Hi, we have a customer for a surveillance drone: a rental firm that sends aircraft to utilities, farms and search teams. It has to take off and land vertically in a yard, then fly on its wings between sites. They'd take 150 a year. Different crews fly them every week, put them down hard on stones and stubble, and don't read manuals, so wings and fin must come off by hand and a damaged one must be swapped between jobs.

Rigged, it has to stand in a 2.6 m wide garage bay. Taken apart, with the propellers off, everything goes on a van shelf of 1.6 x 0.8 m. Aim for 9 kg ready to fly with the camera. The camera is fixed: a two-axis day and thermal gimbal, 64 mm across and 250 g. It has to see sideways and straight down, and must not be what touches the ground. Some jobs carry another load instead, up to 2 kg; allow three times its weight for rough handling. They want six hours in cruise, or one hour in hover. Their depots charge 44.4 V packs. Expect dust and drizzle.

I'd like the build cost near €6,000 without the camera. The maker is a small airframe workshop with two assemblers and no laminating room, so nothing that needs hand lay-up. Motors, electronics and anything standard can be bought.

The designer's answer:

**1. What the brief asks in numbers**

- A 2 kg load at 3 g pulls with 2 x 9.81 x 3 = 59 N; I use 60 N.
- Hover needs reserve for gusts: at least 1.5 times the weight with 2 kg aboard.
- For control and air loads I take a fast dash of 25 m/s, which is 383 Pa.
- Different crews mean joints that fit one way only and need no tools.

**2. Six rotors, of which two also pull**

Four lift rotors and a separate pusher would be simpler, but the pusher is dead weight in hover. Four 406 mm rotors sweep 0.52 m²; my six sweep 0.78 m². Hover power falls with the root of the area, so four would need 22% more. Tilting all six needs six tilt heads. I tilt the front pair only.

At full speed the rotors give an estimated 44 N each in front, 38 N in the middle and 24 N at the rear: 212 N. That is twice the weight of 11 kg, and 1.6 times it with 2 kg more. That is only about a tenth above my limit, on estimates, so thrust must be measured before release.

**3. Two wings, because the booms need two supports**

One wing plus a tail would have less induced drag. But its booms would reach about 590 mm from a single seat's bolts to the outer rotors. With tandem wings each boom is bolted to both, and the overhangs are about 255 mm in front and 252 mm behind. That more than halves the bending at the seats. The spans are 1.93 and 2.29 m.

**4. Foam skins over bought tubes**

With no lay-up, the skins are moulded bead foam and the bending goes into bought carbon tubes. A 14 mm panel spar slides 220 mm into a 16 mm centre tube. At 3 g and 13 kg a rear panel puts about 27 N·m on the joint: 27,000 / 124 mm³ = 220 MPa, against 600 MPa or more for carbon tube with lengthwise fibres. I reckon with foam of 150 g/L, so panels and wing roots are hollowed to skins of about 5 mm.

**5. Booms that can be sawn**

Each boom is 20 mm square aluminium tube with a 0.7 mm wall, 1,253 mm long. A front rotor in hover bends it with 44 N x 255 mm = 11.2 N·m at the outer seat bolt. The drilled section there has about 267 mm³, so the stress is 42 MPa; 6061-T6 yields at 240 MPa. Stiffness matters more than strength: four 4 mm carbon rods glued in the corners make the rear overhang about four times as stiff over their length. Sleeves keep the bolts from crushing the walls.

**6. A tilt head whose servo carries no thrust**

A crank and link would add play, so the servo's disc turns the motor cradle directly. The cradle runs in two 5 x 10 mm flanged bearings, 54 mm apart. The servo hangs on its own shaft with 0.5 mm of float, and one shoulder screw in a slot takes its torque. Pins stop the cradle at 0 and 105°; past upright, the rotors can brake.

| Axis | Needs | Has (rated) |
|---|---|---|
| Tilt | 0.4 N·m for motor and propeller at 3 g, 0.4 N·m gyroscopic when the aircraft yaws or rolls at 1 rad/s | 2 N·m |
| Front elevon (the rear one needs less) | 383 Pa x 0.48 m x (0.053 m)² x 0.3 = 0.16 N·m | 0.4 N·m |
| Rudder | under 0.1 N·m by the same sum | 0.35 N·m |
| Retractor | 20 N for 2 kg, plus carriage and friction | 40 N |

The rotors are driven directly by outrunner motors. The gimbal brings its own drives.

**7. A camera that pulls up before landing**

A fixed gimbal low enough to see sideways would hang only about 27 mm above flat ground. Longer legs would cure that, at the cost of drag and breakage. Instead an 80 mm lift draws it level with the belly. A Tr5 x 1 screw has a lead angle of 4° and locks itself, so the motor never holds the load.

The load hangs 55 mm behind two 6 mm rods, so the carriage's guide tubes are 55 mm long as well. Four soft dampers carry the camera. A heavier load settles on four buffers 1.2 mm lower: 60 N = 4 x 1 x s + 4 x 8 x (s - 1.2), which gives a sag of 2.7 mm.

**8. Joints undone by hand**

Each panel slides in with its spar, and over a pin against twist. One thumb screw with a cone point bears on the flank of an eye set 0.4 mm toward the joint, and so draws the joint shut. The fin has the same latch. Spring-pin plugs mate as the part comes home, so nobody handles wires.

**9. One battery, in one place**

The pack (44.4 V, 27 Ah, 3.7 kg) sets the balance, so its 158 mm well fits its 157 mm length. The thrust centre is at x 123 (88 N at 629, 76 N at 25, 48 N at -649), and by my sum so is the balance. The neutral point is estimated at x 96 to 102.

Each controller has its own fused outlet and a 5 mm cable, which runs through the rear wing root into the boom. Connectors under the rear covers let a boom be unplugged. The front motor's leads cross the tilt axis beside the head, so they bend there without being pulled. The radio's and the retractor motor's plugs differ in size, so they can't be swapped.

**10. Making 150 a year**

- **Foam mouldings:** moulds pay here because they replace hand work on every skin. Walls are near 5 mm, and hollows face the mould's parting, lie under glued lids or, in the fin, open at its foot.
- **Seats, ribs, frames, retractor parts:** sintered PA12. At this volume injection moulds would not pay, and ribs and pockets cost nothing extra.
- **Bulkheads, deck, covers:** routed phenolic laminate, flat throughout.
- **Tilt heads and motor mounts:** milled aluminium, 7075 for cheeks and arms. Bearing and dowel holes are reamed in one set-up.
- **Pins, caps, rods, sleeves:** turned or sawn from bar.
- **Bought:** motors, propellers, controllers, servos, gimbal, pack, avionics, carbon tubes, bearings, screws.

**11. Assembly**

1. Build retractor, power board and flight controller on the deck.
2. Set deck, bulkheads, shelves and tail socket in the port half; close it with the starboard half.
3. Push the centre spars through; fit nose cap, shoe, grille and legs.
4. Build each boom with tilt head, motors, seats and controllers; slide its seats onto the spar ends.
5. Build the panels and slide them on; plug in the fin.
6. Fit gimbal, belly hatch, battery and top hatches, and the propellers last.

**12. Service**

Five thumb screws free four panels and the fin. Two more free the gimbal; they are reached from above, through the front hatch. A wing servo lies under a strap with two screws. A tilt servo comes out once its torque screw, the caps, the cheeks and one arm are off.

**13. Check against the brief**

- **Garage bay, 2.6 m:** met, 2.29 m.
- **Van shelf, 1.6 x 0.8 m:** met, if the panels are racked above the body. The body with booms is 1.40 x 0.68 m, and the longest panel with its spar 1.04 m. The propellers need a key, and left- and right-hand ones fit the same hubs: they must get hand catches that take only the right one.
- **Wings and fin off by hand, swapped between jobs:** met for the fin and front panels, missed for the rear ones: each holds a compass, which must be calibrated after a swap. It must store a calibration of its own, made in the workshop with the panel complete; whether that holds on every aircraft must still be checked.
- **9 kg:** missed; about 11 kg by sum. Foam of 40 g/L would bring it to about 9.2 kg. It must be used, once load tests show that its skins hold and flight tests that rotors and elevons can trim it: with the foam's centre at an estimated x -50, the balance moves forward by 1.8 x (123 + 50) / 9.2 = 34 mm. Will the buyer take the last 0.2 kg?
- **2 kg at three times its weight:** to be tested. The carriage sees an estimated 26 of its 48 MPa.
- **Six hours in cruise, one in hover:** both missed. The pack holds 1.2 kWh; I estimate 3.5 hours, and at most 48 minutes at 1.5 kW. At 9.2 kg both grow by (11 / 9.2)^1.5 = 1.31, to at best 4.6 hours and 63 minutes without reserve; will the buyer accept pack changes for the rest?
- **Camera view, and off the ground:** met with the lift working. Lowered, its windows lie below the belly and turn straight down; raised, it is level with it, 107 mm above the feet. If the lift sticks, 27 mm remain, and the flight controller must divert to smooth ground.
- **44.4 V:** met, 12 cells of 3.7 V.
- **Hard landings on stones and stubble:** to be tested. Legs and shoe are sintered PA12 and glued on, so a broken one is a workshop job; they must become screw-on parts.
- **No hand lay-up:** met. Carbon comes only as bought tubes, rods and propellers.
- **Dust and drizzle:** to be tested. Controllers are potted, wing servos splash-proof and tilt bearings sealed, but the tilt servos have no such rating. They must give way to dust- and splash-proof ones of the same torque, size and fixings, as the head is built round them. The bare power board needs a protective coat.
- **€6,000:** not costed. Moulded foam, sawn booms and sintered parts without tooling serve it. Quotes and assembly time must be summed before release.
- **150 a year, two assemblers:** not shown. They have about 2 x 1,700 / 150 = 23 hours for each aircraft; a timed build must tell.

Risks that stay open:

- The rear overhang swings at an estimated 20 Hz, so its rotor passes through that speed as it starts. It hovers at 68 Hz or more, but run-ups must show whether the boom needs stiffening.
- In cruise the front propellers reach 197 mm below the boom axis and the legs only 128 mm, so a landing with a stuck tilt head breaks blades. The flight controller must then keep both heads in cruise, fly on to open ground free of people, and stop the front motors just before touchdown, so that no pieces are flung.
- The tilt servos hold without a brake. Whether their gears hold 0.8 N·m without power must be measured; if not, they need one.
- There is one pack, and its peak of 121 A is close to the 125 A fuse. If that blows in hover the aircraft falls, so a larger fuse must be worked out together with the 150 A plugs and the battery cables, which it has to protect.
- Stability is thinner with 2 kg aboard: the balance, at x 112, is only 10 to 16 mm ahead of the neutral point. If flight tests put that point further forward, such loads need ballast in the nose.

**14. Too heavy, and not yet safe over people**

The model that follows has none of these changes. Fuse, emergency landings, propeller hubs, legs, tilt servos, board coat, compasses and foam hold up its release, and so do the open tests.

design.py (build123d, millimetres) builds the pieces and their assembly, and ends with product, the parts list, where each made piece names the folder of its shop programs. Its other words: bodies: what moves as one, the first standing still; joins: how the copies of a body hold; joints: a tree, each at 0 in the pose drawn; stops: copies that meet at the end of a range; loops: pins that close a linkage; couples: gears, screws, belts and cables; cables: drawn only; order: each copy with the way it comes from, and how far; show: about six seconds of the product at work; yearly: how many are made in a year; spec: the ratings, loads, sizes and flows of such a product; drives: what moves each axis; tools: tool points with their payload; balances: it walks, flies, swims or balances; unit: two parts of one bought reducer or screw. Part 1 of 5:

FILE: design.py
"""ISR: a tandem-wing VTOL aircraft with two tilting and four fixed rotors and a retractable camera turret."""

import math
from bisect import bisect
from functools import cache

from build123d import *


# X points forward and Y to port; heights count from the boom axis. Of each pair, copy 1 is on the port side.
FLYING_HEIGHT = 189.9
GLUE = 0.1  # bond line
GAP = 0.3  # round hatches
FIT, TUBE_FIT = 0.3, 0.2  # play in sintered bores, and on drawn tube
PLATE, THIN_PLATE = 2, 1
CLEAR = {2: 2.2, 2.2: 2.4, 3: 3.4, 4: 4.5}  # clearance holes
PILOT = 1.7  # for the 2.2 tapping screws
NUT, LOCK_NUT_H, NUT_PLAY = (7, 3.2), 5, 0.2  # M4, ISO 4032 and ISO 10511: across flats and height; they lie captive in sintered pockets

# Wings. Each has its own frame, on its flat underside below the spar.
WINGS = ("front", "rear")
INCIDENCE = 3.5
WING_AT = {"front": Location((400, 0, -38), (0, -INCIDENCE, 0)), "rear": Location((-248, 0, 18), (0, -INCIDENCE, 0))}
CLARK_X = (0, 1.25, 2.5, 5, 10, 15, 20, 30, 40, 50, 60, 70, 80, 90, 100)  # Clark Y, in per cent of the chord
CLARK_TOP = (3.5, 5.45, 6.5, 7.9, 9.6, 10.68, 11.36, 11.7, 11.4, 10.52, 9.15, 7.35, 5.22, 2.8, 0)
CLARK_UNDER = (3.5, 1.93, 1.47, 0.93, 0.42, 0.15, 0.03, 0, 0, 0, 0, 0, 0, 0, 0)
TRAILING_EDGE = 3.6
BOOM_Y, SEAT_W, RIB_W = 310, 24, 20
ROOT_END, RIB_Y = BOOM_Y - SEAT_W / 2, BOOM_Y + (SEAT_W + RIB_W) / 2
PANEL_START = RIB_Y + RIB_W / 2
# Rows: y, nose, tail, thickness, rise of the tip, sag of the underside into the belly
ROOT_ROWS = {"front": [(28, 94, -180, 50, 0, 6), (70, 80, -177, 40, 0, 3), (115, 65, -175, 32, 0, 0), (160, 56, -173, 28, 0, 0), (230, 53, -170, 27, 0, 0), (ROOT_END, 51, -167, 26, 0, 0)],
             "rear": [(10, 98, -198, 54, 0, 17), (60, 88, -197, 46, 0, 11), (105, 74, -196, 36, 0, 2), (150, 65, -195, 30, 0, 0), (230, 59, -193, 29, 0, 0), (ROOT_END, 56, -190, 28, 0, 0)]}
PANEL_ROWS = {"front": [(PANEL_START, 51, -167, 26, 0, 0), (860, 42, -140, 22, 0, 0), (880, 38, -140, 21, 0, 0), (900, 23, -142, 18, 2, 0), (930, -16, -153, 13, 10, 0), (963, -91, -168, 6, 27, 0)],
              "rear": [(PANEL_START, 56, -190, 28, 0, 0), (1040, 26, -154, 21, 0, 0), (1060, 23, -154, 20, 0, 0), (1080, 10, -156, 18, 2, 0), (1110, -35, -167, 13, 10, 0), (1145, -121, -183, 6, 26, 0)]}
SPAR_Z, CENTRE_SPAR_D, SPAR_D, SPAR_LENGTH, SPAR_START = 11.5, 16, 14, 700, 102
FOAM_SKIN, LID_MARGIN, LID_PLAY, LID_FLOOR, CELL_MARGIN = 5, 13, 0.5, 7, 4  # the panels are hollow under a glued lid
LID_BACK = {"front": [(PANEL_START, -92), (860, -80)], "rear": [(PANEL_START, -143), (565, -135), (605, -107), (1040, -107)]}  # y and x along its rear edge
CELLS = {"front": [(352, 451), (457, 568), (574, 723), (729, 851)], "rear": [(352, 491), (497, 650), (656, 802), (808, 924), (930, 1031)]}  # y from and to
ROOT_CELLS = {"front": [(56, 13, 13)], "rear": [(70, 13, 13), (-63, -168, -142)]}  # x of the front, and of the back at the fuselage and at the boom
CORE_DRAFT = 0.5
PIN_X, PIN_D, PIN_LENGTH, PIN_OUT, PIN_UNDER_SKIN = -76, 8, 40, 18, 14  # pin against twist
EYE_AT, EYE_D = 10, 5.5  # the thumb screw's axis, from the joint; the pin's blind eye, whose floor is a 90 degree seat
DRAW = 0.4  # the eye lies so much nearer the joint than the screw, whose cone point bears on its flank and draws the joint shut
PIN_FLAT, FLAT_DEPTH = 8, 1.5  # where the flat begins, behind the joint: it clocks the pin, and its shoulder sets the depth
THUMB_LENGTH, THUMB_TIP = 16, 0.3  # TIP: what is cut off its cone point
THUMB_NUT, THUMB_BOSS = 6, 13  # underside of its nut and top of its boss, from the pin's axis; the knob stays clear of the boss
RIB_WALL, RING_WALL, BOSS_D = 1.2, 1.5, 12
SEAT_BOLTS = {"front": (374, 291), "rear": (-300, -397)}
SEAT_FLOOR = 4  # between the boom and a bolt's nut
BLISTER, BLISTER_AT = (10, 3), (-226, 14)  # on the flanks of the rear pylon: half its length and its radius; x and z
SEAT_PYLON = {"front": (432, 276), "rear": (-212, -420)}
SEAT_BAYS = {"front": [(45, 3), (-3, -24), (-26, -75), (-77, -108), (-110, -152)], "rear": [(50, 3), (-3, -51), (-53, -75), (-77, -112), (-114, -148), (-150, -170)]}
RIB_BAYS = {"front": [(45, 2), (-2, -75), (-77, -152)], "rear": [(50, 2), (-2, -75), (-77, -172)]}
WIRE_X, WIRE_W, WIRE_SLIT, WIRE_WAY = {"front": -46, "rear": -21}, 2.4, 14, 6  # WIRE_WAY: height of the way under a cover's frame
WIRE_DEPTH = {"front": [(0, 2.4), (1200, 2.4)], "rear": [(0, 4.8), (770, 4.8), (810, 2.4), (1200, 2.4)]}  # y, depth: two leads lie one over the other in the rear groove as far as the servo
ROOT_WIRE_START = {"front": 71, "rear": 19}
PANEL_WIRES = {"front": [[(PANEL_START - 1, -46), (440, -50), (512, -23), (528, -22), (545, -29), (562, -33)]],  # y, x
               "rear": [[(PANEL_START - 1, -21), (470, -19), (615, -38), (634, -38)], [(672, -38), (690, -38), (762, -22), (987, -21), (1032, -27), (1071, -50), (1104, -88), (1139, -141)], [(752, -23), (761, -29), (769, -46), (776, -53), (783, -54)]]}
PLUG, PLUG_PLAY = (8, 8, 16), 0.8  # wing plug: width, depth and height, and what its spring pins bear of offset
PLUG_X, PLUG_Z = {"front": -46, "rear": -18.5}, 10
DUCT_X, DUCT_Z, DUCT = {"front": -46, "rear": -38.5}, 12, {"front": (10, 8), "rear": (25, 12)}  # the plugs of the cables pass
LAMP, LAMP_AT = (34, 9, 10), (-142, 1141.5, 27)
COVER_PITCH = {"long": (38, 78), "square": (38, 38)}
COVER_RIM, FRAME_H, FRAME_WALL = 4, 7, 1.2
COVER_AT = {"front": (-38, 236), "rear": (-35, 211), "compass": (-38, 653)}
BAY_DEPTH = {"long": 19, "square": 13}
LEG_AT, LEG_FLANGE, LEG_SUNK, LEG_WALL = (-38.5, 141.5), (86, 50), 0.5, 1.2
LEG_ROWS = [(0, 0, 64, 27), (-7, -1, 56, 22), (-46, -6, 46, 18), (-87, -11, 35, 13)]  # z, x of the middle, chord, thickness

# Fuselage. Rows: x, half width, bottom, top
BODY_ROWS = [(-615, 9, 51, 147, 4, 4), (-520, 22, 35, 161, 3.6, 3.8), (-420, 37, 15, 171, 3.2, 3.6), (-330, 56, 2, 173, 3, 3.6), (-200, 77, -8, 170, 3, 3.6), (-60, 91, -15, 166, 3, 3.6), (80, 94, -25, 160, 3, 3.6),
             (200, 93, -41, 148, 3, 3.6), (300, 90, -48, 121, 3, 3.6), (400, 75, -50, 78, 2.6, 3), (460, 54, -47, 44, 2.3, 2.5), (490, 38, -40, 20, 2.2, 2.2)]
WAIST = 0.45  # height of the widest line
NOSE_X, NOSE_Z, NOSE_RING, NOSE_RING_H = BODY_ROWS[-1][0], -12, (27, 20), 9
NOSE_ROWS = [(0, 1), (6, 0.9), (12, 0.78), (18, 0.64), (23, 0.48), (27, 0.31), (29.3, 0.16), (30, 0.06)]  # x, share of the base
HATCH_SEAM = [(413, 52), (384, 52), (260, 93), (120, 117), (20, 124), (-180, 124), (-315, 140), (-352, 140)]
HATCH_SPLIT, HATCH_WALL, HATCH_RIM, RIM_TAPER = -20, 5, 5, 3
HATCH_MAGNETS = {"front": [(398, 52), (-8, 124)], "rear": [(-32, 124), (-334, 140)]}
MAGNET = (12, 3)  # a pair holds about 25 N
ROOM_PLAN = [(386, 63), (340, 66), (-150, 66), (-225, 56), (-315, 38)]  # x, half width
BRIDGE_X, BRIDGE_Z = (-44, 4), 110  # foam beam between the hatches
DECK_Z, FLOOR_Z, SLOT = 13, -18, 4  # plates sit SLOT deep in the foam
TRAY_Z, WELL_X, WELL_Y = -33, (222, 380), 62  # the battery's well, sunk behind the front spar
BELLY_X, BELLY_WALL, BODY_WALL = (-122, 146), 5, 5
LEDGE_X, LEDGE_Y, LEDGE_T = (-70, 139), 58, 10  # the deck lies on this ledge, which reaches down into the belly hatch
BELLY_SEAMS = [[(-158, 90), (-158, 31), (-183, 24), (-183, -1)], [(217, 90), (217, 73), (227, 71), (227, 30), (259, 26), (259, -1)]]  # plans of the fine seams round the wing saddles
SEAM, SEAM_TOP = (1, 0.8), 22
SADDLE_ROWS = [(-2, 34, 11), (25, 36, 12), (50, 40, 17), (66, 36, 20), (76, 20, 11), (86, 10, 5.5), (98, 4, 2), (114, 1, 0.6)]  # blend behind the front wing: y, how far it reaches behind the trailing edge, and its rise
SADDLE_FRONT = -118
REAR_BLEND_ROWS, REAR_BLEND_LENGTH = [(4, 13, 26), (13, 9, 18), (20, 4.5, 9), (30, 1.2, 2.6), (44, -1, -0.8)], 40  # the same behind the rear wing
# Side views of the hollows in the walls, between the lands of plates, spars and magnets
BODY_HOLLOWS = [[(446, -60), (481, -60), (481, 70), (446, 70)], [(391, 15), (446, 15), (446, 70), (418, 70), (418, 43), (391, 43)],
                [(230, -60), (286, -60), (286, FLOOR_Z), (375, FLOOR_Z), (375, 48), (260, 78), (WELL_X[0], 88), (WELL_X[0], TRAY_Z), (230, TRAY_Z)], [(157, -60), (212, -60), (212, 91), (157, 103)],
                [(-1, 22), (102, 22), (102, 111), (20, 117), (9, 117), (9, 105), (-1, 105)], [(114, 22), (145, 22), (145, 105), (114, 110)],
                [(-13, 22), (-13, 105), (-49, 105), (-49, 117), (-155, 117), (-170, 102), (-211, 102), (-211, 20), (-88, 20), (-76, 40), (-52, 40), (-40, 22)],
                [(-128, -30), (-128, 7), (-208, 7), (-208, -30)], [(-223, 46), (-223, 87), (-316, 87), (-316, 46)], [(-223, 99), (-223, 121), (-316, 132), (-316, 99)],
                [(-314, 0), (-314, 132), (-358, 132), (-358, 155), (-384, 155), (-390, 132), (-403, 131), (-386, 78), (-480, 68), (-506, 68), (-506, 0)],
                [(-524, 0), (-524, 70), (-531, 94), (-578, 94), (-582, 77), (-590, 76), (-590, 0)],
                [(-415, 85), (-427, 125), (-506, 118), (-493, 77)]]
BULKHEADS = {"nose": (WELL_X[1], FLOOR_Z, 46), "battery": (150, FLOOR_Z, 100), "payload": (-8, DECK_Z + PLATE, BRIDGE_Z), "tail": (-218, DECK_Z, 116)}  # x, bottom, top
NOSE_BAY = (346, 440, 40, -38, 38)  # x from and to, half width, floor, ceiling
SHELVES = {"nose": (388, 440, 8), "tail": (-313, -218, 92)}  # x from and to, z
INLET = (361, 298, 4, 13, -38)  # flush air inlet: x of its tip and mouth, their half widths, ceiling
GRILLE, GRILLE_AT = (36, 27, 3), (-235, 0, -5.5)
FINGER_DIPS = [(-64, 15, 36, 7), (260, 88, 24, 4), (-180, 119, 24, 4)]  # x, z, radius, depth
BALANCE_MARKS = [(239, 61), (-112, 78)]
OPENING_X, OPENING_W, SURROUND_T = (7, 122), 82, 1.5  # the turret's head passes at every pan and tilt
CORNER_DIP, CORNER_DIP_AT = (36, 22, 1), (21, 42)  # at the opening's rear corners
LATCH_AT, LATCH_PLATE, LATCH_PITCH, LATCH_LENGTH = (-96, 31, -11.5), (35, 31), (26, 22), 30
LATCH_BOSS, LATCH_NUT_HOLE, LATCH_NUT_SHANK = 8, 6.4, 6.49

# Tail. Rows: z, nose, tail, thickness
FIN_ROWS = [(140, -372, -611, 17), (172, -390, -614, 19), (245, -449, -626, 18.5), (305, -503, -644, 15), (345, -545, -659, 12), (380, -588, -671, 9), (395, -622, -672, 6), (401, -643, -667, 4)]
VENTRAL_ROWS = [(-108, -508, -614, 19), (-60, -453, -614, 24), (-10, -404, -614, 28), (20, -365, -614, 30), (62, -330, -614, 26)]
SHOE_ROWS = [VENTRAL_ROWS[0], (-117, -516, -613, 18), (-124, -529, -608, 14), (-128, -546, -596, 7)]
SHOE_TONGUE, SHOE_WALL = (-530, -572, 4, 12), 1.6
VENTRAL_FLUTES = [(-563, 14, 2.5), (-542, 6, 0.8)]  # x, diameter, depth
VENTRAL_HOLLOWS = [([(-470, -45), (-505, -45), (-505, 30), (-400, 30), (-430, -5)], 7), ([(-524, -88), (-553, -88), (-553, 30), (-524, 30)], 4)]  # side view and half width
VENTRAL_BLEND = [(-425, 5), (-455, 9), (-490, 9), (-530, 8), (-570, 6), (-608, 4)]  # x, width of the blend into the fuselage
FIN_SEAM, FIN_SEAM_R = [(-383, 185), (-395, 138), (-578, 122), (-588, 84), (-620, 82)], 14
RAKE = 17.5
FIN_RODS, FIN_ROD_D, FIN_ROD_UP, FIN_ROD_DOWN = (-420, -520), 8, 85, 55  # x on the seam
FIN_DUCTS, FIN_DUCT_D, FIN_PIN_X = {"lead": (-444, 53), "hose": (-502, 42)}, 8, -568  # x on the seam and height
FIN_HOLLOWS = [(-473, 32, 28, 22), (-473, 32, 9, 60), (-544, 24, 20, 16)]  # x on the seam, length, width, height
FIN_ENTRY, FIN_GROOVES = 20, {"lead": (2.4, 2.4), "hose": (2.8, 5.4)}  # slit from the duct to the groove; width and depth of the grooves
SOCKET_W, SOCKET_WINDOWS, TUNNEL_Z = 12, [(-427, -513, 53), (-527, -561, 19)], (52, 66)
FIN_WIRES = {"lead": [(-503, 206), (-499, 199), (-491, 198), (-479, 203), (-467, 200), (-460, 186)], "hose": [(-536, 317), (-547, 322), (-556, 319), (-560, 308), (-547, 250), (-535, 205), (-524, 182), (-515, 170)]}  # x, z
PITOT_Z, PITOT_X, PITOT_D, PITOT_HUB = 309, (-468, -510), 4, (6, 6)  # x of the tip and of the hub
HOSE_D, BARB, BARB_PITCH = 2.5, (2, 4), {"pitot": 2.7, "coupling": 5, "sensor": 8}  # silicone hose of 1.5 bore
TEE_D = 3
SPIGOT_D, SPIGOT_BORE, SPIGOT_LENGTH = 3.5, 3, 6  # the coupling's straight spigots stretch the bores of its soft socket, and seal on their flanks
PITOT_NOTCH = [(-485, 297), (-543, 303), (-540, 338), (-485, 338)]
ANTENNAS = {"Antenna": (-515, -65, 45, 6), "Control antenna": (-580, -102, 48, 4)}  # x, z from and to, diameter

# Control surfaces
SURFACES = ("front", "rear", "rudder")
HINGE_LINE = {"front": ((-106, 360), (-94, 840)), "rear": ((-119, 615), (-120, 1020)), "rudder": ((-563, 171), (-616, 341))}
HORN_ALONG = {"front": 226, "rear": 196, "rudder": 46}
THROW = {"front": 20, "rear": 20, "rudder": 25}
SKIN_SLOPE = {"front": 11, "rear": 11, "rudder": 5}
HINGE_GAP, HINGE_SUNK, END_GAP, BEVEL, FLEXURE_W, FLEXURE_T = 2, 1.1, 2, 14, 16, 0.1  # the film bends over the gap, to a strain of 1.1% at 25 degrees
SERVO, SERVO_SHAFT_X, SERVO_ARM, SERVO_ARM_Y = (23, 27, 12), 5.5, 16, 17.5
STRAP, STRAP_PITCH = (38, 14), 31
HORN_BASE, HORN_BACK, HORN_H, BLADE_T = (22, 12, 1.4), 6, 17, 3
PUSHROD, LINK_LENGTH, LINK_THREAD, BALL_D, BALL_W = 68, 17, 9, 4.8, 5

# Booms and rotors
BOOM, BOOM_WALL, BOOM_X = 20, 0.7, (-670, 583)
BOOM_SLOTS, BOOM_SLOT = (438, 176, -42, -172, -599), (22, 7)
SLEEVE_D, SLEEVE_BORE = 6, 4.2  # against crushing
STIFFENER, STIFFENER_X = 4, (-560, -320)  # carbon rods in the corners stiffen the rear overhang
FEED_SLOT, FEED_X = (36, 16), -272  # where the cables drop from the rear wing into the boom
ESC_AT, ESC = [(512, 180), (98, 0), (-115, 0)], (52, 9, 19)  # x of the strap and turn; size of the controller
BAND_W, BAND_T = 22, 1
LIFT_X = {"middle": 25, "rear": -649}
MOTOR_PCD, PROP_PITCH, PROP_HUB_H, BLADE_PITCH = 25, 12, 7, 42  # motor base: 4 x M3 on 25; propeller hub: 2 x M3 at 12; hinges of the folding blades
MOUNT_D, MOUNT_T, MOUNT_LIP, MOUNT_FLOOR, MOUNT_BORE, MOUNT_COUNTERBORE = 35, 4, 2, 2.2, 15, 8
MOTORS = {"lift": (56, 10, 24, 27), "cruise": (44, 8, 46, 60)}  # diameter, z of the bell's rim and top, z of the propeller seat
# Blade rows: share of the radius, chord, droop
BLADES = {"front": (197, 203, [(0.1, 13, 0), (0.17, 19, 0), (0.3, 30, 0), (0.45, 31, 0), (0.65, 25, 0), (0.85, 16, 0), (0.96, 10, 0), (1, 5, 0)]),  # radius, pitch, rows
          "middle": (203, 165, [(0.04, 16, 0), (0.13, 22, 0), (0.28, 39, 3), (0.42, 38, 4), (0.65, 30, 5), (0.85, 21, 5), (0.96, 16, 5), (1, 10, 5)]),
          "rear": (209, 165, [(0.04, 16, 0), (0.13, 24, 0), (0.28, 44, 0), (0.42, 39, 0), (0.65, 27, 0), (0.85, 20, 0), (0.95, 16, 0), (1, 5, 9)])}
# Top speed in rpm, rated and peak torque in N m, peak current in A. They give 44, 38 and 24 N a rotor, also on an empty pack, which is 212 N in trim:
# twice the weight of 11 kg with cables and turret, and 1.6 times that with 2 kg more. The rear controllers limit their rotors' speed
ROTOR_RATINGS = {"front": (8500, 0.65, 1, 27), "middle": (7700, 0.55, 0.85, 21), "rear": (6000, 0.55, 0.85, 11)}
PROP_ANGLES = {"front": (16, 52), "middle": (-18, 57), "rear": (11, 28)}
PROP_HANDS = {"front": (-1, 1), "middle": (1, -1), "rear": (-1, 1)}  # 1 turns anticlockwise, seen on the propeller

# Tilt heads, in a frame on the tilt axis
TILT_X, TILT_RANGE = 629, 105
BLOCK_X, BLOCK_W, BLOCK_H, PLUG_LENGTH = (BOOM_X[1] - TILT_X, -30), 50, BOOM - 2 * BOOM_WALL - TUBE_FIT, 58
PLUG_BOLTS, RELIEF_D = (-59, -99), 5
BLOCK_WINDOWS = [(sum(PLUG_BOLTS) / 2, (32, 15)), (sum(BLOCK_X) / 2, (11, 19)), (BLOCK_X[0] - 1, (15, 8))]  # x, length and width
SERVO_FLOAT = 0.5  # the servo hangs on its own shaft, and is free by so much along x and y
TILT_SERVO_X, TILT_SERVO_Y, TILT_SERVO_H, TILT_SERVO_SCREWS = (BLOCK_X[1] + SERVO_FLOAT, 10.5), (-18, 15.5), 20, ((-24, 0), (5, 4), (5, -4))
TORQUE_PIN, TORQUE_PIN_Y, TORQUE_SLOT, TORQUE_RELIEF = (3.97, 20), 13.5, (4, 6), 5.5  # a shoulder screw in the servo's back takes its torque, in a slot of that height and depth
TORQUE_RELIEF_DEPTH = BLOCK_X[1] - BLOCK_X[0] - TORQUE_SLOT[1] - 1  # drilled from behind, so that the slot is short and the pin can rock in it
CHEEK_T, CHEEK_NOSE, CHEEK_BACK, CHEEK_H, CHEEK_SCREW = 3, 12.5, -44, 20, (-34.5, 5)
DOWEL, CHEEK_DOWEL, SLIP = (3, 8), (-40.5, 5.5), 0.02  # pressed into the block; the cheek slips over them
ARM_T, ARM_R, ARM_H, ARM_Y, DISC_PCD = 4, 12, 34, 20, 14
MOTOR_PLATE_X, MOTOR_PLATE_H, ARM_SCREW_Z, ARM_DOWEL_Z = (22, 28), ARM_H, 9, 13.5  # two dowels place each arm on the motor plate
STOP_R, STOP_ANGLE, STOP_D, STOP_REACH = 24, 165, 4, 27  # a pin in each cheek, and how far the arm reaches out to it
BEARING = (5, 10, 4, 11.6, 0.8)  # MF105: bore, outside, width, diameter and width of the flange
BEARING_SEAT, JOURNAL, LEAD_IN = 9.99, 4.99, 0.3  # N7 and g6: the cap clamps the inner ring
PIVOT_END, SPIGOT, COLLAR_D, PIVOT_CAP, PRESS = 5, 1.2, 6.4, (14, 2.4, 0.4), 0.02  # cap: diameter, height, boss; interference of press fits
KEEL_X, KEEL_EAR = (-106, -47), (-70, 18)

# Turret and retractor
TURRET_X, TURRET_TOP, TURRET_Z, TURRET_D, HEAD_W, PAN_JOINT_Z = 51, 8, -65, 64, 42, -20
PAN, DIP, STROKE = -42, 25, 80
DAMPER, DAMPER_END, DAMPER_PITCH = (12, 15), 4.5, 58  # four of 1 N/mm under 270 g sag 0.7 and swing at 19 Hz; the rotors hover at 68 Hz and more
BUFFER, BUFFER_THREAD, BUFFER_PITCH, BUFFER_GAP = (8, 13), 4.5, (67, 38), 1.2  # four of 8 N/mm take a heavier load: 2 kg sag 1.6 and swing at 21 Hz, and 60 N sag 2.7
TURRET_SCREW_Y, TURRET_PEG, TURRET_LEAD = 17, (12, 0), (-22, 0)  # turned round, the peg meets the plate
DECK_HOLE = (10, 117, 84)  # x from and to, width
DECK_WINDOWS = [*[(x, s * y, *size) for x, y, *size in ((135, 33, 16, 38), (-66, 51.5, 74, 13)) for s in (1, -1)], (-96, 0, 26, 44), (-158, -52, 68, 10), (-145, -25, 34, 26), (-187, -25, 34, 26), (-166, 29, 84, 46)]  # x, y, length, width
GUIDE_X, GUIDE_Y, GUIDE_D, GUIDE_LENGTH, BUSH = 106, 38, 6, 146, (8, 6)
BASE_T, CARRIAGE_T, YOKE_T, ROD_SOCKET = 5, 4, 7, (5, 3)  # depth and floor of a rod's socket
TUBE_Z, TUBE_D, BRACKET_D = (3, 58), 12, 18  # the carriage's guide tubes are as long as the turret overhangs them
GUIDE_FLOAT = 0.4  # the rods are set parallel by running the carriage before their screws are tightened
BASE_PLAN, BASE_RIB = (26, 116), (3, 15, 64)  # the rib carries the turret to the ledges: thickness, height, half span
BASE_FOOT, FOOT_Y, FOOT_RIB = (42, 14), 54, (2.5, 12)  # feet reach aft toward the load: length and width; thickness and height of their ribs
BASE_SCREWS = [(x, s * FOOT_Y) for x in (BASE_FOOT[1] / 2 - BASE_FOOT[0], 8) for s in (1, -1)]
BRACE_AT, BRACE_D, BRACE_FOOT, YOKE_EAR = (57, 93), 7, 9, 14  # y and z on the battery bulkhead
LEAD_D, LEAD, GEARMOTOR, GEARMOTOR_PITCH, NUT_PITCH = 5, 1, (20, 41), 28, 13  # a lead angle of 4 degrees locks itself
HALL_AT, HALL = (GUIDE_X, 21), (10, 6, 3)

# Battery and avionics
BATTERY, BATTERY_STRAPS, BATTERY_STRAP, HANDLE = (157, 112, 99), (250, 340), (20, 1.5), (84, 26)  # HANDLE: span and rise of the lifting loop
# The pack has one place, between the nose bulkhead and the radio's shelf. It puts the balance at x 123 with the turret and x 112 with 2 kg; the neutral point is at x 96 to 102
BATTERY_X = sum(WELL_X) / 2
GUARD_X, GUARD_Y, GUARD, GUARD_Z = (-5.5, 110.5), 57.4, (6.4, 12.8), (75.8, 47)  # channels that take the leads past the carriage: width and height inside, and the floor to port and to starboard
GUARD_WALL, GUARD_LIP, GUARD_PAD = 1, 0.8, 8
ISOLATOR_AT, ISOLATOR_FLANGE, ISOLATOR_PITCH = (42, 77), (42, 5), 34  # y and z of the battery's own plug, on the battery bulkhead
POWER_PLUGS, POLES = {"battery": (13, 26, 16), "boom": (5.5, 15, 10)}, {"battery": 13, "boom": 5}  # QS8 and XT30 (2+2)
BOARD, BOARD_X, BOARD_PITCH, SPACER_H = (100, 106, 1.6), -66, (90, 96), 10
INLET_AT, OUTLETS = (40, 0), [(x, s * 45) for s in (1, -1) for x in (4, 12, 20)]  # on the board: the battery's socket, and one for each controller
INLET_PIN, OUTLET_PIN = 6, 1.8  # holes of their power pins
HEADERS = {"avionics": (-28, 47), "front servos": (-45, 7), "rear servos": (-45, -13), "payload": (-45, -33), "control": (-35, -46.5), "retractor": (-6, -46)}
PAD_T = 3
AVIONICS = {"Flight controller": ((-166, -22), (90, 44, 16)), "Radio": ((187, -20), (36, 70, 15))}
SWITCH_AT, SWITCH_WELL, RECEIVER_AT, AIRSPEED_AT = (-368, 0, 163), 18, (-234, -32), (-303, 26)
AIRSPEED, RECEIVER, COMPASS, HARNESS_PLUG, SERVO_PLUG = (18, 20, 9), (26, 18, 7), (22, 22, 6), (5.5, 20, 15), (5, 20, 8)
FEED_PITCH = 6  # of the three controller cables in the rear wing
HEAT_SINK, FAN = (30, 25, 20), (7, 25)
GNSS, GNSS_X = (50, 15), {"nose": 414, "tail": -266}

DECK_TOP = DECK_Z + PLATE
CARRIAGE_Z, CRADLE_Z = DECK_TOP + 10, TURRET_TOP - DAMPER[1] - CARRIAGE_T  # undersides of the carriage's beam and of its ring
BUFFER_Z = TURRET_TOP - BUFFER_GAP - BUFFER[1]
GUIDE_Z = TUBE_Z[0] - 1 - ROD_SOCKET[0]
YOKE_Z = TUBE_Z[1] + STROKE + 1
BOARD_Z = DECK_TOP + SPACER_H


# ---------------------------------------------------------------- curves and frames

def row_at(rows, s):
    """The row at s, on curves that pass through the given rows and never overshoot them."""
    steps = [b[0] - a[0] for a, b in zip(rows, rows[1:])]
    rates = [[(v - u) / h for u, v in zip(a, b)] for a, b, h in zip(rows, rows[1:], steps)]
    slopes = [rates[0], *([2 * p * q / (p + q) if p * q > 0 else 0 for p, q in zip(a, b)] for a, b in zip(rates, rates[1:])), rates[-1]]
    k = max(0, min(bisect([r[0] for r in rows], s) - 1, len(steps) - 1))
    t, h = (s - rows[k][0]) / steps[k], steps[k]
    return [(1 + 2 * t) * (1 - t) ** 2 * a + t * (1 - t) ** 2 * h * p + t * t * (3 - 2 * t) * b + t * t * (t - 1) * h * q for a, b, p, q in zip(rows[k], rows[k + 1], slopes[k], slopes[k + 1])]


def even(rows, count):
    return [row_at(rows, rows[0][0] + i * (rows[-1][0] - rows[0][0]) / (count - 1)) for i in range(count)]


def between(points, x):
    """The height of a polyline at x."""
    points = sorted(points)
    k = max(0, min(bisect([p[0] for p in points], x) - 1, len(points) - 2))
    (x0, a), (x1, b) = points[k], points[k + 1]
    return a + (b - a) * (x - x0) / (x1 - x0)


def clark(share):
    """Upper and lower ordinate at that share of the chord, as shares of the thickness."""
    _, top, under = row_at([(math.sqrt(u / 100), t, b) for u, t, b in zip(CLARK_X, CLARK_TOP, CLARK_UNDER)], math.sqrt(share))
    return top / max(CLARK_TOP), under / max(CLARK_TOP)


def wing_heights(row, x):
    """Underside and top of a wing section at x."""
    _, nose, tail, thick, rise, sag = row
    u = min(max((x - nose) / (tail - nose), 0), 1)
    top, under = clark(u)
    return rise + thick * under - sag * top * (1 - under / clark(0)[1]), rise + thick * top + TRAILING_EDGE * u ** 3


def wing_row(wing, y):
    rows = PANEL_ROWS[wing]
    if y < PANEL_START:
        return row_at(ROOT_ROWS[wing], min(y, ROOT_END))
    return row_at(rows[:2], y) if y < rows[1][0] else row_at(rows[1:], y)


def wing_top(wing, x, y):
    return wing_heights(wing_row(wing, y), x)[1]


def fin_half(row, x):
    """Half the thickness of a fin section at x."""
    _, nose, tail, thick = row
    u = min(max((x - nose) / (tail - nose), 0), 1)
    top, under = clark(u)
    return (thick * (top - under) + TRAILING_EDGE * u ** 3) / 2


def body_side(x, z):
    """Half the width of the fuselage at x and z."""
    _, half, bottom, top, n_top, n_bottom = row_at(BODY_ROWS, x)
    mid = bottom + WAIST * (top - bottom)
    high, n = (top - mid, n_top) if z > mid else (bottom - mid, n_bottom)
    return half * max(1 - ((z - mid) / high) ** n, 0) ** (1 / n)


def belly(x, y):
    _, half, bottom, top, _, n = row_at(BODY_ROWS, x)
    mid = bottom + WAIST * (top - bottom)
    return mid + (bottom - mid) * max(1 - abs(y / half) ** n, 0) ** (1 / n)


def fin_side(x, z):
    return max(fin_half(row_at(FIN_ROWS, z), x), body_side(x, z))


def spot(at, *point):
    return (at * Pos(*point)).position


def way(at, *direction):
    return spot(at, *direction) - at.position


def facing(point, direction):
    """A place whose z axis points that way."""
    return Location(Plane(point, z_dir=direction))


def opposite(at):
    """The same place on the starboard side."""
    flip = lambda v: Vector(v.X, -v.Y, v.Z)
    return Location(Plane(flip(at.position), flip(way(at, 1, 0, 0)), flip(way(at, 0, 0, 1))))


def pair(*places):
    return [side for at in places for side in (at, opposite(at))]


def corners(pitch_x, pitch_y):
    return [(i * pitch_x / 2, j * pitch_y / 2) for i in (1, -1) for j in (1, -1)]


def on_line(start, end, up):
    """A frame at start whose y axis points to end."""
    along = (Vector(end) - Vector(start)).normalized()
    ahead = along.cross(Vector(up)).normalized()
    return Location(Plane(start, ahead, ahead.cross(along)))


def hinge_ends(surface):
    if surface == "rudder":
        return [Vector(x, HINGE_SUNK - fin_side(x, z), z) for x, z in HINGE_LINE[surface]]
    return [Vector(x, y, wing_top(surface, x, y) - HINGE_SUNK) for x, y in HINGE_LINE[surface]]


def hinge_at(surface):
    """In the wing's or the fin's frame: y along the hinge, z toward the skin that carries the flexure."""
    return on_line(*hinge_ends(surface), (0, -1, 0) if surface == "rudder" else (0, 0, 1))


def hinge_length(surface):
    start, end = hinge_ends(surface)
    return (end - start).length


def flexure_at(surface):
    return hinge_at(surface) * Pos(0, hinge_length(surface) / 2, 0) * Rot(0, -SKIN_SLOPE[surface], 0)


def servo_skin(surface, x, y):
    """Height, in the hinge's frame, of the skin on the servo's side."""
    p = spot(hinge_at(surface), x, y, 0)
    return p.Y - fin_side(p.X, p.Z) if surface == "rudder" else -p.Z


def horn_at(surface):
    y, slope = HORN_ALONG[surface], SKIN_SLOPE[surface] * (surface == "rudder")
    return hinge_at(surface) * Pos(-HORN_BACK, y, servo_skin(surface, -HORN_BACK, y)) * Rot(0, slope, 0)


def linkage(surface):
    """Places of the servo (on its outer face), of the ball on its arm, and of the ball on the horn."""
    hinge, y = hinge_at(surface), HORN_ALONG[surface]
    horn = spot(hinge.inverse() * horn_at(surface), HORN_BACK, 0, -HORN_H)
    face = servo_skin(surface, PUSHROD - SERVO_SHAFT_X, y - SERVO_ARM_Y) + THIN_PLATE
    z = face + SERVO[2] / 2 - SERVO_ARM
    x, beside = horn.X + math.sqrt(PUSHROD ** 2 - (z - horn.Z) ** 2), y + (BLADE_T + BALL_W) / 2
    lean = Rot(0, -math.degrees(math.asin((z - horn.Z) / PUSHROD)), 0)
    return hinge * Pos(x - SERVO_SHAFT_X, y - SERVO_ARM_Y, face), hinge * Pos(x, beside, z) * lean, hinge * Pos(horn.X, beside, horn.Z) * lean


def pin_z(wing):
    return wing_top(wing, PIN_X, BOOM_Y) - PIN_UNDER_SKIN


def raked(x):
    """A frame on the fin's seam, whose z axis is the way the fin comes off."""
    return Location((x, 0, between(FIN_SEAM[1:3], x)), (0, -RAKE, 0))


def root_wire(wing):
    """Points on the underside of the wing root, along its wire groove."""
    x, start, path = WIRE_X[wing], ROOT_WIRE_START[wing], []
    for k in range(21):
        y = start + k * (ROOT_END + 1 - start) / 20
        body = spot(WING_AT[wing].inverse(), spot(WING_AT[wing], x, y, 0).X, y, belly(spot(WING_AT[wing], x, y, 0).X, y)).Z
        path.append(Vector(x, y, min(body, wing_heights(wing_row(wing, max(y, ROOT_ROWS[wing][0][0])), x)[0])))
    return path


def panel_wire(wing, rows):
    return [Vector(x, y, wing_heights(wing_row(wing, y), x)[0]) for y, x in even(rows, max(11, int((rows[-1][0] - rows[0][0]) / 8)))]


def fin_wire(name):
    points = FIN_WIRES[name]
    run = [sum(math.dist(a, b) for a, b in zip(points[:k], points[1:k + 1])) for k in range(len(points))]
    return [Vector(x, fin_side(x, z), z) for _, x, z in even([(s, *p) for s, p in zip(run, points)], int(run[-1] / 4))]


# ---------------------------------------------------------------- skins

def foil(upper, lower):
    """A closed section from two runs of points, each from the nose to the blunt trailing edge."""
    roots = [math.sqrt(u) for u in CLARK_X]
    return Wire([Edge.make_spline(upper[:0:-1] + lower, parameters=[-r for r in roots[:0:-1]] + roots), Edge.make_line(lower[-1], upper[-1])])


def wing_section(row):
    xs = [row[1] + (row[2] - row[1]) * u / 100 for u in CLARK_X]
    return foil(*([(x, row[0], wing_heights(row, x)[k]) for x in xs] for k in (1, 0)))


def fin_section(row):
    xs = [row[1] + (row[2] - row[1]) * u / 100 for u in CLARK_X]
    return foil(*([(x, side * fin_half(row, x), row[0]) for x in xs] for side in (1, -1)))


def body_section(x, half, bottom, top, n_top, n_bottom):
    mid, turns, edges = bottom + WAIST * (top - bottom), [k * math.pi / 12 for k in range(13)], []
    for high, power in ((top - mid, n_top), (bottom - mid, n_bottom)):
        reach = [(abs(math.cos(t)) ** power + abs(math.sin(t)) ** power) ** (-1 / power) for t in turns]
        points = [(x, half * r * math.cos(t), mid + high * r * math.sin(t)) for t, r in zip(turns, reach)]
        edges.append(Edge.make_spline(points, [(0, 0, high), (0, 0, -high)], parameters=turns, scale=False))
    return Wire(edges)


@cache
def body_skin(wall=0):
    rows = even(BODY_ROWS, 24)
    return Solid.make_loft([body_section(x, half - wall, bottom + wall, top - wall, *n) for x, half, bottom, top, *n in (rows[1:] if wall else rows)])


@cache
def panel_skin(wing):
    rows = PANEL_ROWS[wing]
    return Solid.make_loft([wing_section(r) for r in rows[:2]]).fuse(Solid.make_loft([wing_section(r) for r in even(rows[1:], 8)]))


@cache
def fin_skin():
    return Solid.make_loft([fin_section(r) for r in even(FIN_ROWS, 20)])


def brick(x0, x1, y0, y1, z0, z1):
    return Solid.make_box(abs(x1 - x0), abs(y1 - y0), abs(z1 - z0), Plane((min(x0, x1), min(y0, y1), min(z0, z1))))


def peg(d, start, direction, length):
    return Solid.make_cylinder(d / 2, length, Plane(start, z_dir=direction))


def side_prism(points, y0, y1):
    """An outline in x and z, drawn out across the aircraft."""
    return Solid.extrude(Face(Wire.make_polygon([(x, y0, z) for x, z in points])), (0, y1 - y0, 0))


def plan_prism(points, z0, z1):
    return Solid.extrude(Face(Wire.make_polygon([(x, y, z0) for x, y in points])), (0, 0, z1 - z0))


def pocket(at, length, width, radius, z0, z1):
    with BuildPart() as part:
        with BuildSketch(Plane.XY.offset(z0)):
            RectangleRounded(length, width, radius)
        extrude(amount=z1 - z0)
    return part.part.solid().moved(at)


def wire_groove(path, inward, width, depths):
    sections, inward = [], Vector(inward)
    for before, p, after, depth in zip([path[0], *path], path, [*path[1:], path[-1]], depths):
        across = (after - before).cross(inward).normalized() * width / 2
        sections.append(Wire.make_polygon([p + across * s + inward * d for s, d in ((1, depth), (-1, depth), (-1, -5), (1, -5))]))
    return Solid.make_loft(sections)


def wing_groove(wing, path, more=0):
    return wire_groove(path, (0, 0, 1), WIRE_W + 2 * more, [between(WIRE_DEPTH[wing], p.Y) + more for p in path])


def fin_groove(name):
    path, (width, depth) = fin_wire(name), FIN_GROOVES[name]
    return wire_groove(path, (0, -1, 0), width, [depth] * len(path))


def plug_seat(at, more=0, lead=0):
    """The room of a wing plug that reaches along y from its mating face at that place; it opens by lead ahead of that face."""
    width, depth, high = PLUG
    return brick(-width / 2 - GLUE - more, width / 2 + GLUE + more, -lead, depth + more, -high / 2 - GLUE - more, high / 2 + GLUE + more).moved(at)


def pin_seat(play):
    """The bore for a latch pin's glued end, in the pin's frame, with the key that its flat lies on."""
    d, length = PIN_D + play, PIN_LENGTH - PIN_OUT + 2
    return peg(d, (0, 0, 5), (0, 0, -1), length + 5).cut(brick(-d, d, d / 2 - FLAT_DEPTH, d, -PIN_FLAT, -length - 1))


def nut_pocket(at, z0, z1, slot=0):
    """Keeps an M4 nut from turning, with its corners along y; slot: the length of the way by which it slides in from +y."""
    flats = NUT[0] + NUT_PLAY
    with BuildPart() as part:
        with BuildSketch(Plane.XY.offset(z0)):
            RegularPolygon(flats / 2, 6, major_radius=False, rotation=90)
            if slot:
                Rectangle(flats, slot, align=(Align.CENTER, Align.MIN))
        extrude(amount=z1 - z0)
    return part.part.solid().moved(at)


def latch_rooms(at):
    """For a thumb screw and its nut, from the pin's axis along z. The screw presses the nut against the roof of its slot."""
    return [peg(CLEAR[4], (0, 0, 0), (0, 0, 1), THUMB_BOSS + 1).moved(at), nut_pocket(at, THUMB_NUT - NUT_PLAY, THUMB_NUT + NUT[1], RIB_W / 2 + 1)]


def cover_size(kind, more=0):
    return [pitch + 2 * (COVER_RIM + more) for pitch in COVER_PITCH[kind]]


def cover_bay(name, kind):
    """The frame's seat, the bay, and the dips that lead the wire under the cover."""
    at, x = Pos(*COVER_AT[name]), WIRE_X.get(name, COVER_AT[name][0])
    reach = cover_size(kind)[1] / 2 + 8
    return [pocket(at, *cover_size(kind, GLUE), COVER_RIM, -5, THIN_PLATE + FRAME_H), pocket(at, *cover_size(kind, -8), 3, 0, BAY_DEPTH[kind]),
            brick(x - 1.6, x + 1.6, COVER_AT[name][1] - reach, COVER_AT[name][1] + reach, -5, WIRE_WAY)]


def servo_bay(surface):
    """In a wing it runs through to the lid, whose pad is the frame's stop."""
    at, depth = linkage(surface)[0], SERVO[2] + FRAME_WALL
    top = depth if surface == "rudder" else 30
    return [pocket(at, SERVO[0] + 2 * FRAME_WALL + 4 * GLUE, SERVO[1] + 2 * FRAME_WALL + 4 * GLUE, 1, -6, top), pocket(at, STRAP[0] + 2 * GLUE, STRAP[1] + 2 * GLUE, 3, -6, top),
            pocket(at * Pos(SERVO_SHAFT_X, SERVO_ARM_Y), 26, 10, 2, -6, depth - 2)]


def servo_pad(wing):
    return pocket(linkage(wing)[0], SERVO[0] - 3, SERVO[1] - 3, 5, SERVO[2] + FRAME_WALL + GLUE, 30)


def surface_region(surface, own):
    """What lies behind the hinge: the surface's own share, or the larger room that the wing leaves for it."""
    sign, length, lean = -1 if own else 1, hinge_length(surface), math.tan(math.radians(BEVEL))
    edge, end = sign * HINGE_GAP / 2, END_GAP / 2 * sign
    outline = [(edge, 12), (edge, -1), (edge + sign * 29 * lean, -30), (-90, -30), (-90, 12)]
    if surface == "rudder":
        (_, low), (_, high) = HINGE_LINE[surface]
        return side_prism(outline, -40, length + 40).moved(hinge_at(surface)) & brick(-700, -500, -40, 40, low - 1.25 * end, high + 1.25 * end)
    return side_prism(outline, -end, length + end).moved(hinge_at(surface))


def flexure_length(surface):
    return round(hinge_length(surface)) - 12


def flexure_land(surface):
    return pocket(flexure_at(surface), FLEXURE_W + 2 * GLUE, flexure_length(surface) + 2 * GLUE, 2, -FLEXURE_T / 2, 8)


# ---------------------------------------------------------------- fuselage

def hatch_region(x0, x1, drop=0, top=200):
    seam = [(x, between(HATCH_SEAM, x) - drop) for x in sorted({x0, x1, *(x for x, _ in HATCH_SEAM if x0 < x < x1)})]
    return side_prism([*seam, (x1, top), (x0, top)], -140, 140)


def fin_region():
    with BuildPart() as part:
        with BuildSketch(Plane.XZ) as side:
            Polygon(*reversed([*FIN_SEAM, (-700, FIN_SEAM[-1][1]), (-700, 420), (FIN_SEAM[0][0], 420)]), align=None)
            fillet(side.vertices().sort_by_distance(FIN_SEAM[1])[0], FIN_SEAM_R)
        extrude(amount=60, both=True)
    return part.part.solid()


def room_outline(x0, x1, more=0):
    """Plan of the room between two stations, wider by more on each side."""
    port = [(x, between(ROOM_PLAN, x) + more) for x in sorted({x0, x1, *(x for x, _ in ROOM_PLAN if x0 < x < x1)})]
    return port + [(x, -y) for x, y in reversed(port)]


def shelf_outline(name, more=0):
    x0, x1, _ = SHELVES[name]
    half = NOSE_BAY[2] + SLOT + more
    return room_outline(x0, x1, SLOT + more) if name == "tail" else [(x0, half), (x1, half), (x1, -half), (x0, -half)]


def deck_outline(more=0):
    return room_outline(BULKHEADS["tail"][0] + PLATE, BULKHEADS["battery"][0], SLOT + more)


def socket_outline(more=0):
    """Side view of the tail socket."""
    front, back, pin = raked(FIN_RODS[0] + 8 + more), raked(FIN_RODS[1] - 8 - more), raked(FIN_PIN_X - 7.5 - more)
    points = [front.position, spot(front, 0, 0, -FIN_ROD_DOWN - 6 - more), spot(back, 0, 0, -FIN_ROD_DOWN - 2 - more), spot(back, 0, 0, -24 - more), spot(pin, 0, 0, -PIN_OUT - 3 - more), pin.position]
    return [(p.X, p.Z) for p in points]


def root_recesses(wing):
    """What is sunk into the underside of a wing root."""
    x, start = WIRE_X[wing], ROOT_WIRE_START[wing]
    cuts = [*cover_bay(wing, "long"), wing_groove(wing, root_wire(wing)), brick(x - 2, x + 2, start - 2, start + 15, -30, DUCT_Z + 2), brick(x - 1.5, x + 1.5, ROOT_END - WIRE_SLIT, ROOT_END + 2, -6, PLUG_Z)]
    if wing == "front":
        with BuildPart() as seat:
            with BuildSketch(Plane((*LEG_AT, LEG_SUNK))):
                Ellipse(LEG_FLANGE[0] / 2 + GLUE, LEG_FLANGE[1] / 2 + GLUE)
            extrude(amount=-6)
        cuts.append(seat.part.solid())
    return [cut.moved(WING_AT[wing]) for cut in cuts]

@cache
def saddle():
    """Blends the front wing's trailing edge into the belly."""
    def section(y, reach, rise):
        row = wing_row("front", max(y, ROOT_ROWS["front"][0][0]))
        tail, top = row[2], TRAILING_EDGE - 0.8 + 1.3 * rise
        under = [(SADDLE_FRONT, y, 1.5), (tail + 30, y, 0.7), (tail + 6, y, 0.7), (tail - reach / 2, y, 0.7 + 0.4 * rise), (tail - reach, y, 0.7 + rise)]
        return Wire([Edge.make_spline(under, parameters=[0, 2, 3.5, 5, 6]), *Wire.make_polygon([under[-1], (tail - reach, y, top), (SADDLE_FRONT, y, top), under[0]], close=False).edges()])

    return Solid.make_loft([section(*row) for row in even(SADDLE_ROWS, 14)]).moved(WING_AT["front"])


def rear_blend():
    """Sweeps the rear wing's trailing edge up into the fuselage."""
    def section(y, reach, rise):
        row = wing_row("rear", max(y, ROOT_ROWS["rear"][0][0]))
        front, back = row[2] + REAR_BLEND_LENGTH, row[2] - reach
        return Wire.make_polygon([(front, y, 2), (back, y, 0.5), (back, y, TRAILING_EDGE + rise), (front, y, wing_heights(row, front)[1] + rise - 1.5)])

    return Solid.make_loft([section(*row) for row in even(REAR_BLEND_ROWS, 9)]).moved(WING_AT["rear"])


def ventral_blend():
    """The hollow curve between the ventral fin and the fuselage."""
    def section(x, width):
        inner = fin_half(row_at(VENTRAL_ROWS, belly(x, 0) - width), x)
        low, high = (x, inner - 1.2, belly(x, inner) - 2.4 * width), (x, inner + width - 0.5, belly(x, inner + width) + 1.2)
        curve = Edge.make_bezier(low, (x, inner + 0.3 * width, belly(x, inner) - 0.4 * width), high)
        return Wire([curve, *Wire.make_polygon([high, (x, -0.5, high[2]), (x, -0.5, low[2]), low], close=False).edges()])

    return Solid.make_loft([section(*row) for row in VENTRAL_BLEND])


def belly_seam(plan):
    with BuildPart() as part:
        with BuildSketch(Plane.XY.offset(SEAM_TOP if plan[0][0] < 0 else FLOOR_Z)):
            with BuildLine():
                offset(Polyline(*plan), SEAM[0] / 2, kind=Kind.INTERSECTION)
            make_face()
        extrude(amount=-80, dir=(0, 0, 1))
        add([body_skin(SEAM[1]), saddle().translate((0, 0, SEAM[1]))], mode=Mode.SUBTRACT)
    return part.part


def finger_dips(wall=0):
    """The dips by which the hatches are lifted, larger by the wall that stays behind them."""
    with BuildPart() as part:
        for x, z, radius, depth in FINGER_DIPS:
            with Locations((x, body_side(x, z + 8) + radius - depth, z)):
                Sphere(radius + wall)
    return part.part.solids()


@cache
def half_outside():
    """The port half of the fuselage before it is hollowed."""
    ventral_row = row_at(VENTRAL_ROWS, -30)
    with BuildPart() as part:
        add([body_skin(), saddle()])
        add([belly_seam(plan) for plan in BELLY_SEAMS], mode=Mode.SUBTRACT)
        add([Solid.make_loft([wing_section(r) for r in even(ROOT_ROWS[wing], 10)]).moved(WING_AT[wing]) for wing in WINGS])
        add(Solid.make_loft([fin_section(r) for r in even(VENTRAL_ROWS, 8)]))
        add(ventral_blend())
        add(rear_blend())
        add(brick(-700, 600, -200, 0, -200, 300), mode=Mode.SUBTRACT)
        add([hatch_region(HATCH_SEAM[-1][0], HATCH_SEAM[0][0]), fin_region(), brick(*BELLY_X, -120, 120, -80, DECK_Z)], mode=Mode.SUBTRACT)
        add(brick(*LEDGE_X, 0, 120, DECK_Z - LEDGE_T, DECK_Z) & body_skin(BELLY_WALL + GAP))
        add(finger_dips(), mode=Mode.SUBTRACT)
        add([brick(x - 1.5, x + 1.5, body_side(x, z) - 1.5, 120, z - 7, z + 7) for x, z in BALANCE_MARKS], mode=Mode.SUBTRACT)
        add([peg(d, (x, fin_half(ventral_row, x) + d / 2 - depth, -110), (0, 0.006, 1), 140) for x, d, depth in VENTRAL_FLUTES], mode=Mode.SUBTRACT)
        for wing in WINGS:
            add(root_recesses(wing), mode=Mode.SUBTRACT)
    return part.part


def root_cell(wing, front, back, tip_back):
    """A hollow along the span, which tapers on all sides from the middle plane"""
    def section(y):
        row, draft = wing_row(wing, max(y + 4, 70)), (y - 110) * math.tan(math.radians(CORE_DRAFT))
        ahead, behind = min(front, row[1] - 2 * FOAM_SKIN) - draft - 1, between([(0, back), (ROOT_END, tip_back)], y) + draft + 1
        roof = [(x, y, wing_heights(row, x)[1] - FOAM_SKIN - 0.5 * (x > 0) - min(y - 70, 0) / 100) for x in (ahead + (behind - ahead) * k / 6 for k in range(7))]
        floor = FOAM_SKIN + (front > 0) + draft
        return Wire([Edge.make_spline(roof), *Wire.make_polygon([roof[-1], (behind, y, floor), (ahead, y, floor), roof[0]], close=False).edges()])

    return Solid.make_loft([section(y) for y in (-1, 66, 105, 150, ROOT_END - 8)], ruled=True).moved(WING_AT[wing])


def root_cells():
    return [root_cell(wing, *cell) for wing in WINGS for cell in ROOT_CELLS[wing]]


def half_bores():
    """Spar bores and cable ducts"""
    bores = []
    for wing in WINGS:
        reach = ROOT_END + 2 if wing == "rear" else ROOT_WIRE_START[wing] + 14
        bores += [peg(CENTRE_SPAR_D + GLUE, (0, -1, SPAR_Z), (0, 1, 0), ROOT_END + 2).moved(WING_AT[wing]), pocket(WING_AT[wing] * Pos(DUCT_X[wing], -1, DUCT_Z) * Rot(-90, 0, 0), *DUCT[wing], 3, 0, reach)]
    return bores


def wire_drop():
    """Where the front wing's cable comes down beside the battery into its duct."""
    return spot(WING_AT["front"], DUCT_X["front"], BATTERY[1] / 2 + 4, DUCT_Z)


@cache
def half_rooms():
    """Bays, slots and air ways that open toward the middle plane"""
    front, back = ROOM_PLAN[0][0], ROOM_PLAN[-1][0]
    tip, mouth, narrow, wide, ceiling = INLET
    side = [(front, 190), (front, FLOOR_Z), (BELLY_X[1], FLOOR_Z), (BELLY_X[1], DECK_Z), (back, DECK_Z), (back, 190), (BRIDGE_X[0], 190), (BRIDGE_X[0], BRIDGE_Z), (BRIDGE_X[1], BRIDGE_Z), (BRIDGE_X[1], 190)]
    with BuildPart() as part:
        add(plan_prism(room_outline(back, front), -60, 195))
        add(side_prism(side, -1, 100), mode=Mode.INTERSECT)
        add(brick(*NOSE_BAY[:2], -1, *NOSE_BAY[2:]))
        add(brick(*BELLY_X, -1, LEDGE_Y, DECK_Z - LEDGE_T - 1, DECK_Z))
        add(brick(wire_drop().X - 4, wire_drop().X + 4, -1, wire_drop().Y + 4, wire_drop().Z, FLOOR_Z))
        add(brick(mouth - 20, WELL_X[1], -1, WELL_Y, TRAY_Z, FLOOR_Z))
        add(plan_prism(deck_outline(GLUE), DECK_Z, DECK_TOP + GLUE))
        add([brick(x - GLUE, x + PLATE + GLUE, -1, between(ROOM_PLAN, x) + SLOT + GLUE, low if low > 0 else low + 8, high + GLUE) for x, low, high in BULKHEADS.values()])
        add([plan_prism(shelf_outline(name, GLUE), z, z + PLATE + GLUE) for name, (_, _, z) in SHELVES.items()])
        add([brick(x - BATTERY_STRAP[0] / 2 - 1, x + BATTERY_STRAP[0] / 2 + 1, -1, BATTERY[1] / 2 + 3, TRAY_Z - 2, TRAY_Z) for x in BATTERY_STRAPS])
        add(side_prism([(BELLY_X[1], FLOOR_Z), (BELLY_X[1], FLOOR_Z - 9), (WELL_X[0], ceiling + 1), (mouth, ceiling - 5), (mouth, ceiling + 1), (mouth - 14, FLOOR_Z)], -1, wide))
        add(side_prism([(tip + 6, -50), (mouth, -50), (mouth, ceiling + 1)], -1, 30) & plan_prism([(tip + 6, narrow), (mouth + 22, wide - 3), (mouth, wide), (mouth, -1), (tip + 6, -1)], -60, 0))
        add([pocket(Pos(*GRILLE_AT), GRILLE[0] + 2 * GLUE, GRILLE[1] + 2 * GLUE, 1, -8, GRILLE[2]), pocket(Pos(*GRILLE_AT), GRILLE[0] - 4, GRILLE[1] - 4, 1, 0, DECK_Z - GRILLE_AT[2])])
    tongue_front, tongue_back, tongue_w, tongue_h = SHOE_TONGUE
    (data_x, _, data_top, _), (control_x, *_) = ANTENNAS.values()
    inside = body_skin(BODY_WALL).cut(*finger_dips(BODY_WALL))
    hollows = [side_prism(outline, -1, 100) & inside for outline in BODY_HOLLOWS] + root_cells()
    well, (x, _, z) = SWITCH_WELL / 2, SWITCH_AT
    hollows += [brick(x - well, x + well, -1, well, 125, 190), brick(x - well - SLOT / 2 - GLUE, x + well + SLOT / 2 + GLUE, -1, well + SLOT + GLUE, z - PLATE, z + GLUE)]  # the arming switch's well
    hollows += [side_prism(outline, -1, half) for outline, half in VENTRAL_HOLLOWS]
    return [*part.part.solids(), *hollows, *[peg(MAGNET[0] + GLUE, (x, 0, z - MAGNET[1]), (0, 0, 1), 6) for seats in HATCH_MAGNETS.values() for x, z in seats],
            side_prism([(x, z + 2 * (k in (0, 5))) for k, (x, z) in enumerate(socket_outline(GLUE))], -1, SOCKET_W / 2 + GLUE),
            side_prism([(back + 1, TUNNEL_Z[0]), (data_x + 12, TUNNEL_Z[0]), (data_x + 4, data_top), (control_x - 3, data_top + 3), (control_x - 3, TUNNEL_Z[1] - 2), (data_x - 5, TUNNEL_Z[1] - 2), (FIN_RODS[1] + 18, 80), (FIN_RODS[0] + 10, 84), (back + 1, TUNNEL_Z[1])], -1, 4.5),
            *[peg(d + GLUE, (x, 0, low), (0, 0, 1), TUNNEL_Z[0] - low + 1) for x, low, _, d in ANTENNAS.values()],
            brick(tongue_front + GLUE, tongue_back - GLUE, -1, tongue_w / 2 + GLUE, SHOE_ROWS[0][0] - 1, SHOE_ROWS[0][0] + tongue_h + GLUE)]


def fin_latch_at():
    """On the pin's axis, with z along the thumb screw."""
    return raked(FIN_PIN_X) * Pos(0, 0, -EYE_AT) * Rot(-90, 0, 0)


def fin_latch_recess():
    with BuildPart() as part:
        with BuildSketch(Plane.XY.offset(THUMB_BOSS - 1.5)):
            Ellipse(19, 10)
        extrude(amount=15)
        with BuildSketch():
            Circle(BOSS_D / 2 + GLUE)
        extrude(amount=THUMB_BOSS)
    return part.part.solid().moved(fin_latch_at())


@cache
def fuselage_half():
    with BuildPart() as part:
        add(half_outside())
        for cut in [*half_rooms(), *half_bores()]:
            add(cut, mode=Mode.SUBTRACT)
    return part.part


def mirrored(piece):
    with BuildPart() as part:
        mirror(piece, about=Plane.XZ)
    return part.part


def make_port_fuselage():
    with BuildPart() as part:
        add(fuselage_half())
        add(fin_latch_recess(), mode=Mode.SUBTRACT)
    return part.part


def make_starboard_fuselage():
    return mirrored(fuselage_half())


def hatch_span(name):
    return (HATCH_SPLIT + GAP, HATCH_SEAM[0][0] - GAP) if name == "front" else (HATCH_SEAM[-1][0] + GAP, HATCH_SPLIT - GAP)


def hatch_bay(name):
    return (BRIDGE_X[1] + GAP, ROOM_PLAN[0][0] - GAP) if name == "front" else (ROOM_PLAN[-1][0] + GAP, BRIDGE_X[0] - GAP)


def hatch_rim(name):
    """Drops into the bay; its taper centres the hatch"""
    x0, x1 = hatch_bay(name)
    stations = sorted({x0, x1, *(x for x, _ in HATCH_SEAM + ROOM_PLAN if x0 + 2 * RIM_TAPER < x < x1 - 2 * RIM_TAPER)})
    seam = lambda x, more: (x, between(HATCH_SEAM, x) + more)
    under = [seam(x, -HATCH_RIM) for x in (x0 + RIM_TAPER, *stations[1:-1], x1 - RIM_TAPER)]
    side = [seam(x0 - RIM_TAPER, HATCH_RIM - 2), *under, seam(x1 + RIM_TAPER, HATCH_RIM - 2), *[seam(x, HATCH_RIM - 2) for x in reversed(stations[1:-1])]]

    def section(x):
        half, z = between(ROOM_PLAN, x) - GAP, seam(x, 0)[1]
        return Wire.make_polygon([(x, s * (half + k * RIM_TAPER), z - 1 + k * (HATCH_RIM - 1)) for s, k in ((1, -1.5), (1, 1.5), (-1, 1.5), (-1, -1.5))])

    return plan_prism(room_outline(x0, x1, -GAP), 0, 195) & side_prism(side, -100, 100) & Solid.make_loft([section(x) for x in (x0 - 1, *stations[1:-1], x1 + 1)], ruled=True)
